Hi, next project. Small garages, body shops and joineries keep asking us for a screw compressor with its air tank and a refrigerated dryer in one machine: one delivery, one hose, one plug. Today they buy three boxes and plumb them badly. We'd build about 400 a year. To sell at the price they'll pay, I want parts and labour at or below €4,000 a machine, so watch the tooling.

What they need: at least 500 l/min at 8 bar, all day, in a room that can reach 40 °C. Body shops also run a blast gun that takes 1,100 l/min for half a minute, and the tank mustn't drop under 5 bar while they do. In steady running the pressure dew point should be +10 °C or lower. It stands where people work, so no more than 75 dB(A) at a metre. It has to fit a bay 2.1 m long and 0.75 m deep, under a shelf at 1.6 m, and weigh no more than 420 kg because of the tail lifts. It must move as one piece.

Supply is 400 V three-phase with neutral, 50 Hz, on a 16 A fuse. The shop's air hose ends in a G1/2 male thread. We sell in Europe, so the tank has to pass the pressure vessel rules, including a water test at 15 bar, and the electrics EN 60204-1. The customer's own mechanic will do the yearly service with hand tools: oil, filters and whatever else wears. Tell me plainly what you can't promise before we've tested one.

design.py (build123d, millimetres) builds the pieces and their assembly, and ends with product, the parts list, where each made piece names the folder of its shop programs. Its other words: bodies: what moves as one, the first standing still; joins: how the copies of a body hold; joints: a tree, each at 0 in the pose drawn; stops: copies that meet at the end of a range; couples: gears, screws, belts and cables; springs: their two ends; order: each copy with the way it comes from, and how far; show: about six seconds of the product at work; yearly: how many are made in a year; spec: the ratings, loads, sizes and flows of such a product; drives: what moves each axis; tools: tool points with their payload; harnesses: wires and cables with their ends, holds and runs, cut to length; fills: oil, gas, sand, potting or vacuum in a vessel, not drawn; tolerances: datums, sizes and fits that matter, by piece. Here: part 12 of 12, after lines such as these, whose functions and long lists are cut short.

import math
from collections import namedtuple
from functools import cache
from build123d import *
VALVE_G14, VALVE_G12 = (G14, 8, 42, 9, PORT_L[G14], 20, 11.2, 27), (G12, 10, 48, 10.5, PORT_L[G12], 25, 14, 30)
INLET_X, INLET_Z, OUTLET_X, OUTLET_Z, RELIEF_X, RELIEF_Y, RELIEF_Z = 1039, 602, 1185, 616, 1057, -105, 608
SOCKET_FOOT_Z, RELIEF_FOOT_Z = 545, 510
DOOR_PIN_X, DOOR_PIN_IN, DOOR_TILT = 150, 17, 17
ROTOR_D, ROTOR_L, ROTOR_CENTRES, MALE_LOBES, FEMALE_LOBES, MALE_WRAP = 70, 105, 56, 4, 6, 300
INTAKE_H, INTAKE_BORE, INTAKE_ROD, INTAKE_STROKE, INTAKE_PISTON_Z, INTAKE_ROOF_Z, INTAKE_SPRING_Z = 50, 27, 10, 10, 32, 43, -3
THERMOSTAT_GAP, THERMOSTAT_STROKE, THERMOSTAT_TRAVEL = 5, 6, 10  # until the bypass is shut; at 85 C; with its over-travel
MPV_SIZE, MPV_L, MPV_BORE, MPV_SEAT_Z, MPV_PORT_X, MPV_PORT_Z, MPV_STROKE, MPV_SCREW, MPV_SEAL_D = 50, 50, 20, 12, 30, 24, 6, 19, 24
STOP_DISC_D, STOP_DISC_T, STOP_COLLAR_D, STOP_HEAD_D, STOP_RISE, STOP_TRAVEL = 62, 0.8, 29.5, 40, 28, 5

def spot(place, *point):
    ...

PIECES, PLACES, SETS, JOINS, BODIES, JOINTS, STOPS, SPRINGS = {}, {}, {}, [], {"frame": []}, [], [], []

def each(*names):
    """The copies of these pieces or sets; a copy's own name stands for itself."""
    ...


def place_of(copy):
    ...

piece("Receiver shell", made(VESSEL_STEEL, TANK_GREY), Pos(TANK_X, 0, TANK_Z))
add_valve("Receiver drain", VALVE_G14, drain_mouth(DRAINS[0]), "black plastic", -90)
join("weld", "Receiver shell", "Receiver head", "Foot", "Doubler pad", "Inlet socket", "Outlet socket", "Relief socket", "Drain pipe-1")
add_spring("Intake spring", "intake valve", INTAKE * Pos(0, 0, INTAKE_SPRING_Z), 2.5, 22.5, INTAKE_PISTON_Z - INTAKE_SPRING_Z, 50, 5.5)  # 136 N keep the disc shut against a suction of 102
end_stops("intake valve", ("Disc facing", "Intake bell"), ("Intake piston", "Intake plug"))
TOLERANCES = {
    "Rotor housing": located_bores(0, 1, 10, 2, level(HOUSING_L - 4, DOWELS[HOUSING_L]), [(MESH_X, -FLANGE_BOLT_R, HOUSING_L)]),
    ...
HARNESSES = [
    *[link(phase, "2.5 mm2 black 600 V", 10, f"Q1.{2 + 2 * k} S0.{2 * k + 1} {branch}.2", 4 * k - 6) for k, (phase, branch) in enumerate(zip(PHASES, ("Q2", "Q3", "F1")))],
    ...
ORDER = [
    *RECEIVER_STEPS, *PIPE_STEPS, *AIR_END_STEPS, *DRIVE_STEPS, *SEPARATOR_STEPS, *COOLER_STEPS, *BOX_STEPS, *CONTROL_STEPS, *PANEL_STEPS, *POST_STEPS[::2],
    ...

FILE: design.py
product = {
    "name": "Screw compressor with dryer and receiver",
    "yearly": 400,

    "pieces": PIECES,
    "bodies": BODIES,
    "joins": JOINS,
    "joints": JOINTS,
    "stops": STOPS,
    "springs": SPRINGS,
    "couples": [
        {"follows": "male rotor", "drive": "motor", "between": ["Pulley-2", "Pulley-1"], "belt": "Belt-1"},  # both belts share the load
        {"follows": "female rotor", "drive": "male rotor", "ratio": -MALE_LOBES / FEMALE_LOBES, "between": ["Female rotor-1", "Male rotor-1"]},
    ],
    "drives": [
        {"joint": "motor", "by": each("Motor housing", "Motor shaft"), "rated": 13.2, "peak": 30, "speed": 17340, "brake": False},
        {"joint": "cooler fan", "by": each("Cooler fan motor", "Cooler fan impeller"), "rated": 0.29, "peak": 0.4, "speed": 7800, "brake": False},
        {"joint": "condenser fan", "by": each("Condenser fan motor", "Condenser fan impeller"), "rated": 0.12, "peak": 0.16, "speed": 7800, "brake": False},
        {"joint": "intake valve", "by": each("Intake base", "Intake piston"), "rated": 290, "peak": 390, "speed": 50, "brake": False},  # 6 and 8 bar on the piston
    ],
    "tools": [{"on": "Outlet valve body-1", "at": list(spot(place_of("Outlet valve body-1"), 0, 0, VALVE_G12[2] - VALVE_G12[3])), "payload_kg": 2}],  # the user's air hose
    "fills": [{"in": "Separator shell-1", "of": "mineral oil", "litres": 2.6}],  # at the sight glass; cooler, filter and hoses take 1.2 more
    "tolerances": TOLERANCES,
    "harnesses": HARNESSES,
    "order": ORDER,
    "show": [
        {"move": {"front latch 1": 90, "front latch 2": 90, "main switch": 90, "dryer switch": 16}, "seconds": 0.7},
        {"move": {"front door": DOOR_TILT}, "seconds": 0.8},
        {"move": {"motor": 360, "cooler fan": 180, "condenser fan": 180}, "seconds": 1},
        {"move": {"motor": 1440, "cooler fan": 720, "condenser fan": 720, "intake valve": INTAKE_STROKE, "minimum pressure valve": MPV_STROKE, "thermostat": THERMOSTAT_STROKE}, "seconds": 2.5, "steady": True},
        {"move": {"stop button": STOP_TRAVEL, "intake valve": 0, "minimum pressure valve": 0}, "seconds": 0.5},
        {"move": {"front door": 0}, "seconds": 0.7},
        {"move": {"front latch 1": 0, "front latch 2": 0}, "seconds": 0.5},
    ],
    "spec": {
        "size": [1827, 654, 1432],
        "grams": 336000,
        "volts": 400,
        "watts": 5100,  # taken from the mains by motor, fan and dryer
        "hot": {"Separator element-1": 85, "Thermostat capsule-1": 85},  # the oil's working temperature
        "mates": [["Outlet valve body-1", "G1/2 port"], ["Receiver drain body-1", "G1/4 port"]],
        "work": [{"drive": "motor", "by": "motor", "out": "male rotor", "travel": 360, "newtons": 12700, "rated": 13200}],  # torques in N mm
        "flows": [
            {"of": "air", "bar": 8, "in": [OUTLET_X, 0, SOCKET_FOOT_Z + 5], "out": list(spot(place_of("Outlet valve body-1"), 0, 0, 34)), "open": {"outlet valve": 0}, "shut": {"outlet valve": 90}, "bore": 9},
            {"of": "air", "bar": 8, "in": list(place_of("Discharge coupling-1").position), "out": [INLET_X, 0, SOCKET_FOOT_Z + 5],
             "open": {"minimum pressure valve": MPV_STROKE}, "shut": {"minimum pressure valve": 0}, "bore": 10},
            {"of": "oil", "bar": 8, "in": list(place_of("Discharge coupling-1").position), "out": list(place_of("Oil stop valve-1").position), "open": {"thermostat": THERMOSTAT_STROKE}, "bore": 8},
        ],
        "loads": [{"in": "Receiver shell-1", "bar": 10}, {"in": "Separator shell-1", "bar": 10}, {"in": "Exchanger shell-1", "bar": 10}, {"joint": "male rotor", "newton_metres": 13.2}],
    },
}
